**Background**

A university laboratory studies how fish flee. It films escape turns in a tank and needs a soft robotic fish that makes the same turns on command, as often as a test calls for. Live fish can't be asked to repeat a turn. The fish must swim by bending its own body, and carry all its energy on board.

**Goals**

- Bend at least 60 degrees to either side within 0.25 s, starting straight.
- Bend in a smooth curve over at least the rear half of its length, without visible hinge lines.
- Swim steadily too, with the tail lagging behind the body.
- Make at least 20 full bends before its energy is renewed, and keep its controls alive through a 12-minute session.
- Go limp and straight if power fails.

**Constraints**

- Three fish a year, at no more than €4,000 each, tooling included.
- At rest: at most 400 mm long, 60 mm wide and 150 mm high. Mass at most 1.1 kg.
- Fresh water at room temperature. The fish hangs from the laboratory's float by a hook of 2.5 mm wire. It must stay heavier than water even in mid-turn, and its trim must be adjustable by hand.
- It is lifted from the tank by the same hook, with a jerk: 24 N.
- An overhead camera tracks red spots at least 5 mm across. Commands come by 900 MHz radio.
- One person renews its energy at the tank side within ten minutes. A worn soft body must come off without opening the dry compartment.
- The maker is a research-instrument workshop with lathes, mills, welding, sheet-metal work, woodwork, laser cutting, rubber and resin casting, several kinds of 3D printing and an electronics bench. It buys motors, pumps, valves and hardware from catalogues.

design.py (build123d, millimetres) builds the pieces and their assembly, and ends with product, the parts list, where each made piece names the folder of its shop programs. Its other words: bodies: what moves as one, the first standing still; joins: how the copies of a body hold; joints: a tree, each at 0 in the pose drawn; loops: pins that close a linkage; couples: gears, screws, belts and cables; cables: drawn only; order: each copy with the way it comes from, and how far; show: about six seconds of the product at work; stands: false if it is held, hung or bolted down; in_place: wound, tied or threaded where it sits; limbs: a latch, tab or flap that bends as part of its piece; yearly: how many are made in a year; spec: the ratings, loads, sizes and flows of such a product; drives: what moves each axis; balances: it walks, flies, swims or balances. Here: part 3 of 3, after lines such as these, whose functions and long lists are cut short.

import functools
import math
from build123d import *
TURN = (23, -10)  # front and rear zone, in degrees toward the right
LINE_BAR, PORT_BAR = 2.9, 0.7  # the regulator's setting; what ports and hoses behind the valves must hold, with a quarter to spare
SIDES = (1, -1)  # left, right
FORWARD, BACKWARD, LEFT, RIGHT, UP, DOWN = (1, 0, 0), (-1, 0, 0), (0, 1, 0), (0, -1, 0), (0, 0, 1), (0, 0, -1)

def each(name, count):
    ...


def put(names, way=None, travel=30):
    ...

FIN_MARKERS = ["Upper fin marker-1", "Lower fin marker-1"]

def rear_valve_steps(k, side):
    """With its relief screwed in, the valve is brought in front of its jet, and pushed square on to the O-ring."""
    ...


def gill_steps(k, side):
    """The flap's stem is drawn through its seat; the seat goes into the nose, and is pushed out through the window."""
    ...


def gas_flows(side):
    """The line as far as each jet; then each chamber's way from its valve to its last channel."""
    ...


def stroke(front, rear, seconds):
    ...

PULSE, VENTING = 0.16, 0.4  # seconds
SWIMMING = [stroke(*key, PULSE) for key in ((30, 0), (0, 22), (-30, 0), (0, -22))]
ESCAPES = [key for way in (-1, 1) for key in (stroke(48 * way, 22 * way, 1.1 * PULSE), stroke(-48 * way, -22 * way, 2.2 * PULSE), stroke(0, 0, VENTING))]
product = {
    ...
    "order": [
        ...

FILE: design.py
        {"group": "core", "steps": [
            put("Manifold-1"), put("Cover gasket-1", UP, 10), put("Manifold cover-1", UP, 10), put(each("Cover screw", 3), UP, 12),
            put("Inlet fitting-1", FORWARD, 12), put(each("Outlet fitting", 2), BACKWARD, 12), put(each("Port tube", 2), BACKWARD, 15),
            put("Front relief-1", LEFT, 10), put("Front relief-2", RIGHT, 10), put(each("Rear jet", 2), FORWARD, 12), put(each("Fill jet", 2), DOWN, 8),
            put(each("Vent valve", 2), BACKWARD, 40), put(each("Fill O-ring", 4), DOWN, 8), put("Fill valve-1", DOWN, 10), put("Fill valve-2", DOWN, 25),
            {"group": "bracket", "steps": [put("Regulator bracket-1"), put(each("Core insert", 2), BACKWARD, 8), put(each("Port stem", 2), BACKWARD, 18),
                                           put(each("Stem O-ring", 2), BACKWARD, 10)]},
            put("@bracket", DOWN, 10), put(each("Valve screw", 4), DOWN, 45),
            put("Regulator-1", FORWARD, 65), put(each("Regulator screw", 4)[:2], LEFT, 15), put(each("Regulator screw", 4)[2:], RIGHT, 15),
            put("Elbow-1", DOWN, 10),
            {"group": "tray", "steps": [put("Electronics tray-1"), put(each("Board insert", 4)[:2], FORWARD, 35), put(each("Board insert", 4)[2:], LEFT, 8)]},
            put("@tray", FORWARD, 20), put("Tray screw-1", LEFT, 20),
            put(each("Rear O-ring", 2), FORWARD, 8), *rear_valve_steps(1, 1), *rear_valve_steps(2, -1), put(each("Rear valve screw", 4), FORWARD, 22),
            {"group": "driver", "steps": [put("Driver board-1"), put(each("Valve socket", 6), BACKWARD, 8), put(["Pack socket-1", "Board socket-1"], FORWARD, 8)]},
            put("@driver", UP, 50), put(each("Board screw", 4)[:2], FORWARD, 35),
            {"group": "control", "steps": [put("Control board-1"), put(each("Radio socket", 2), LEFT, 8), put("Board header-1", LEFT, 8)]},
            put("@control", FORWARD, 35), put(each("Board screw", 4)[2:], LEFT, 10), put("Radio-1", LEFT, 15),
            {"put": ["Supply hose-1", "Left hose-1", "Right hose-1"], "in_place": "threaded"},
            put("Battery pack-1", RIGHT, 15), {"put": ["Pack strap-1"], "in_place": "tied"},
            put(each("Valve plug", 6), BACKWARD, 5), put("Pack plug-1", FORWARD, 10)]},
        put("@core", FORWARD, 75), *(put([f"Core screw-{k}", f"Core screw ring-{k}"], BACKWARD, 15) for k in (1, 2)), put(each("Tube O-ring", 2), BACKWARD, 15),
        {"group": "trunk", "steps": [
            put("Faceplate-1"), {"put": ["Connector plate-1"], "in_place": "poured"},
            {"group": "layers", "steps": [put("Spine film-1"), {"put": ["Centre layer-1"], "in_place": "poured"},
                                          put("Left half-1", LEFT, 20), put("Right half-1", RIGHT, 20)]},
            put("@layers", BACKWARD, 10), put(each("Back marker", 6), UP, 10), put(each("Belly marker", 2), DOWN, 10),
            put(FIN_MARKERS, LEFT, 8)]},
        put("@trunk", BACKWARD, 20), put("Cartridge-1", FORWARD, 90),
        {"group": "nose", "steps": [put("Nose skin-1"), *gill_steps(1, 1), *gill_steps(2, -1)]},
        put("@nose", FORWARD, 100), {"put": ["Nose tie-1"], "in_place": "tied"},
    ],
    "show": [stroke(*TURN, PULSE), stroke(0, 0, VENTING), *SWIMMING * 5, stroke(0, 0, PULSE), *ESCAPES, stroke(*TURN, PULSE)],
    "spec": {
        "grams": 950,
        "volts": 7.4, "watts": 5, "run_hours": 0.2,
        "loads": [{"in": "Manifold-1", "bar": LINE_BAR},
                  {"on": "Float link-1", "newtons": 24, "way": list(UP)}],  # the fish is lifted out of the tank by its link, with a jerk
        "flows": [flow for side in SIDES for flow in gas_flows(side)],
    },
}
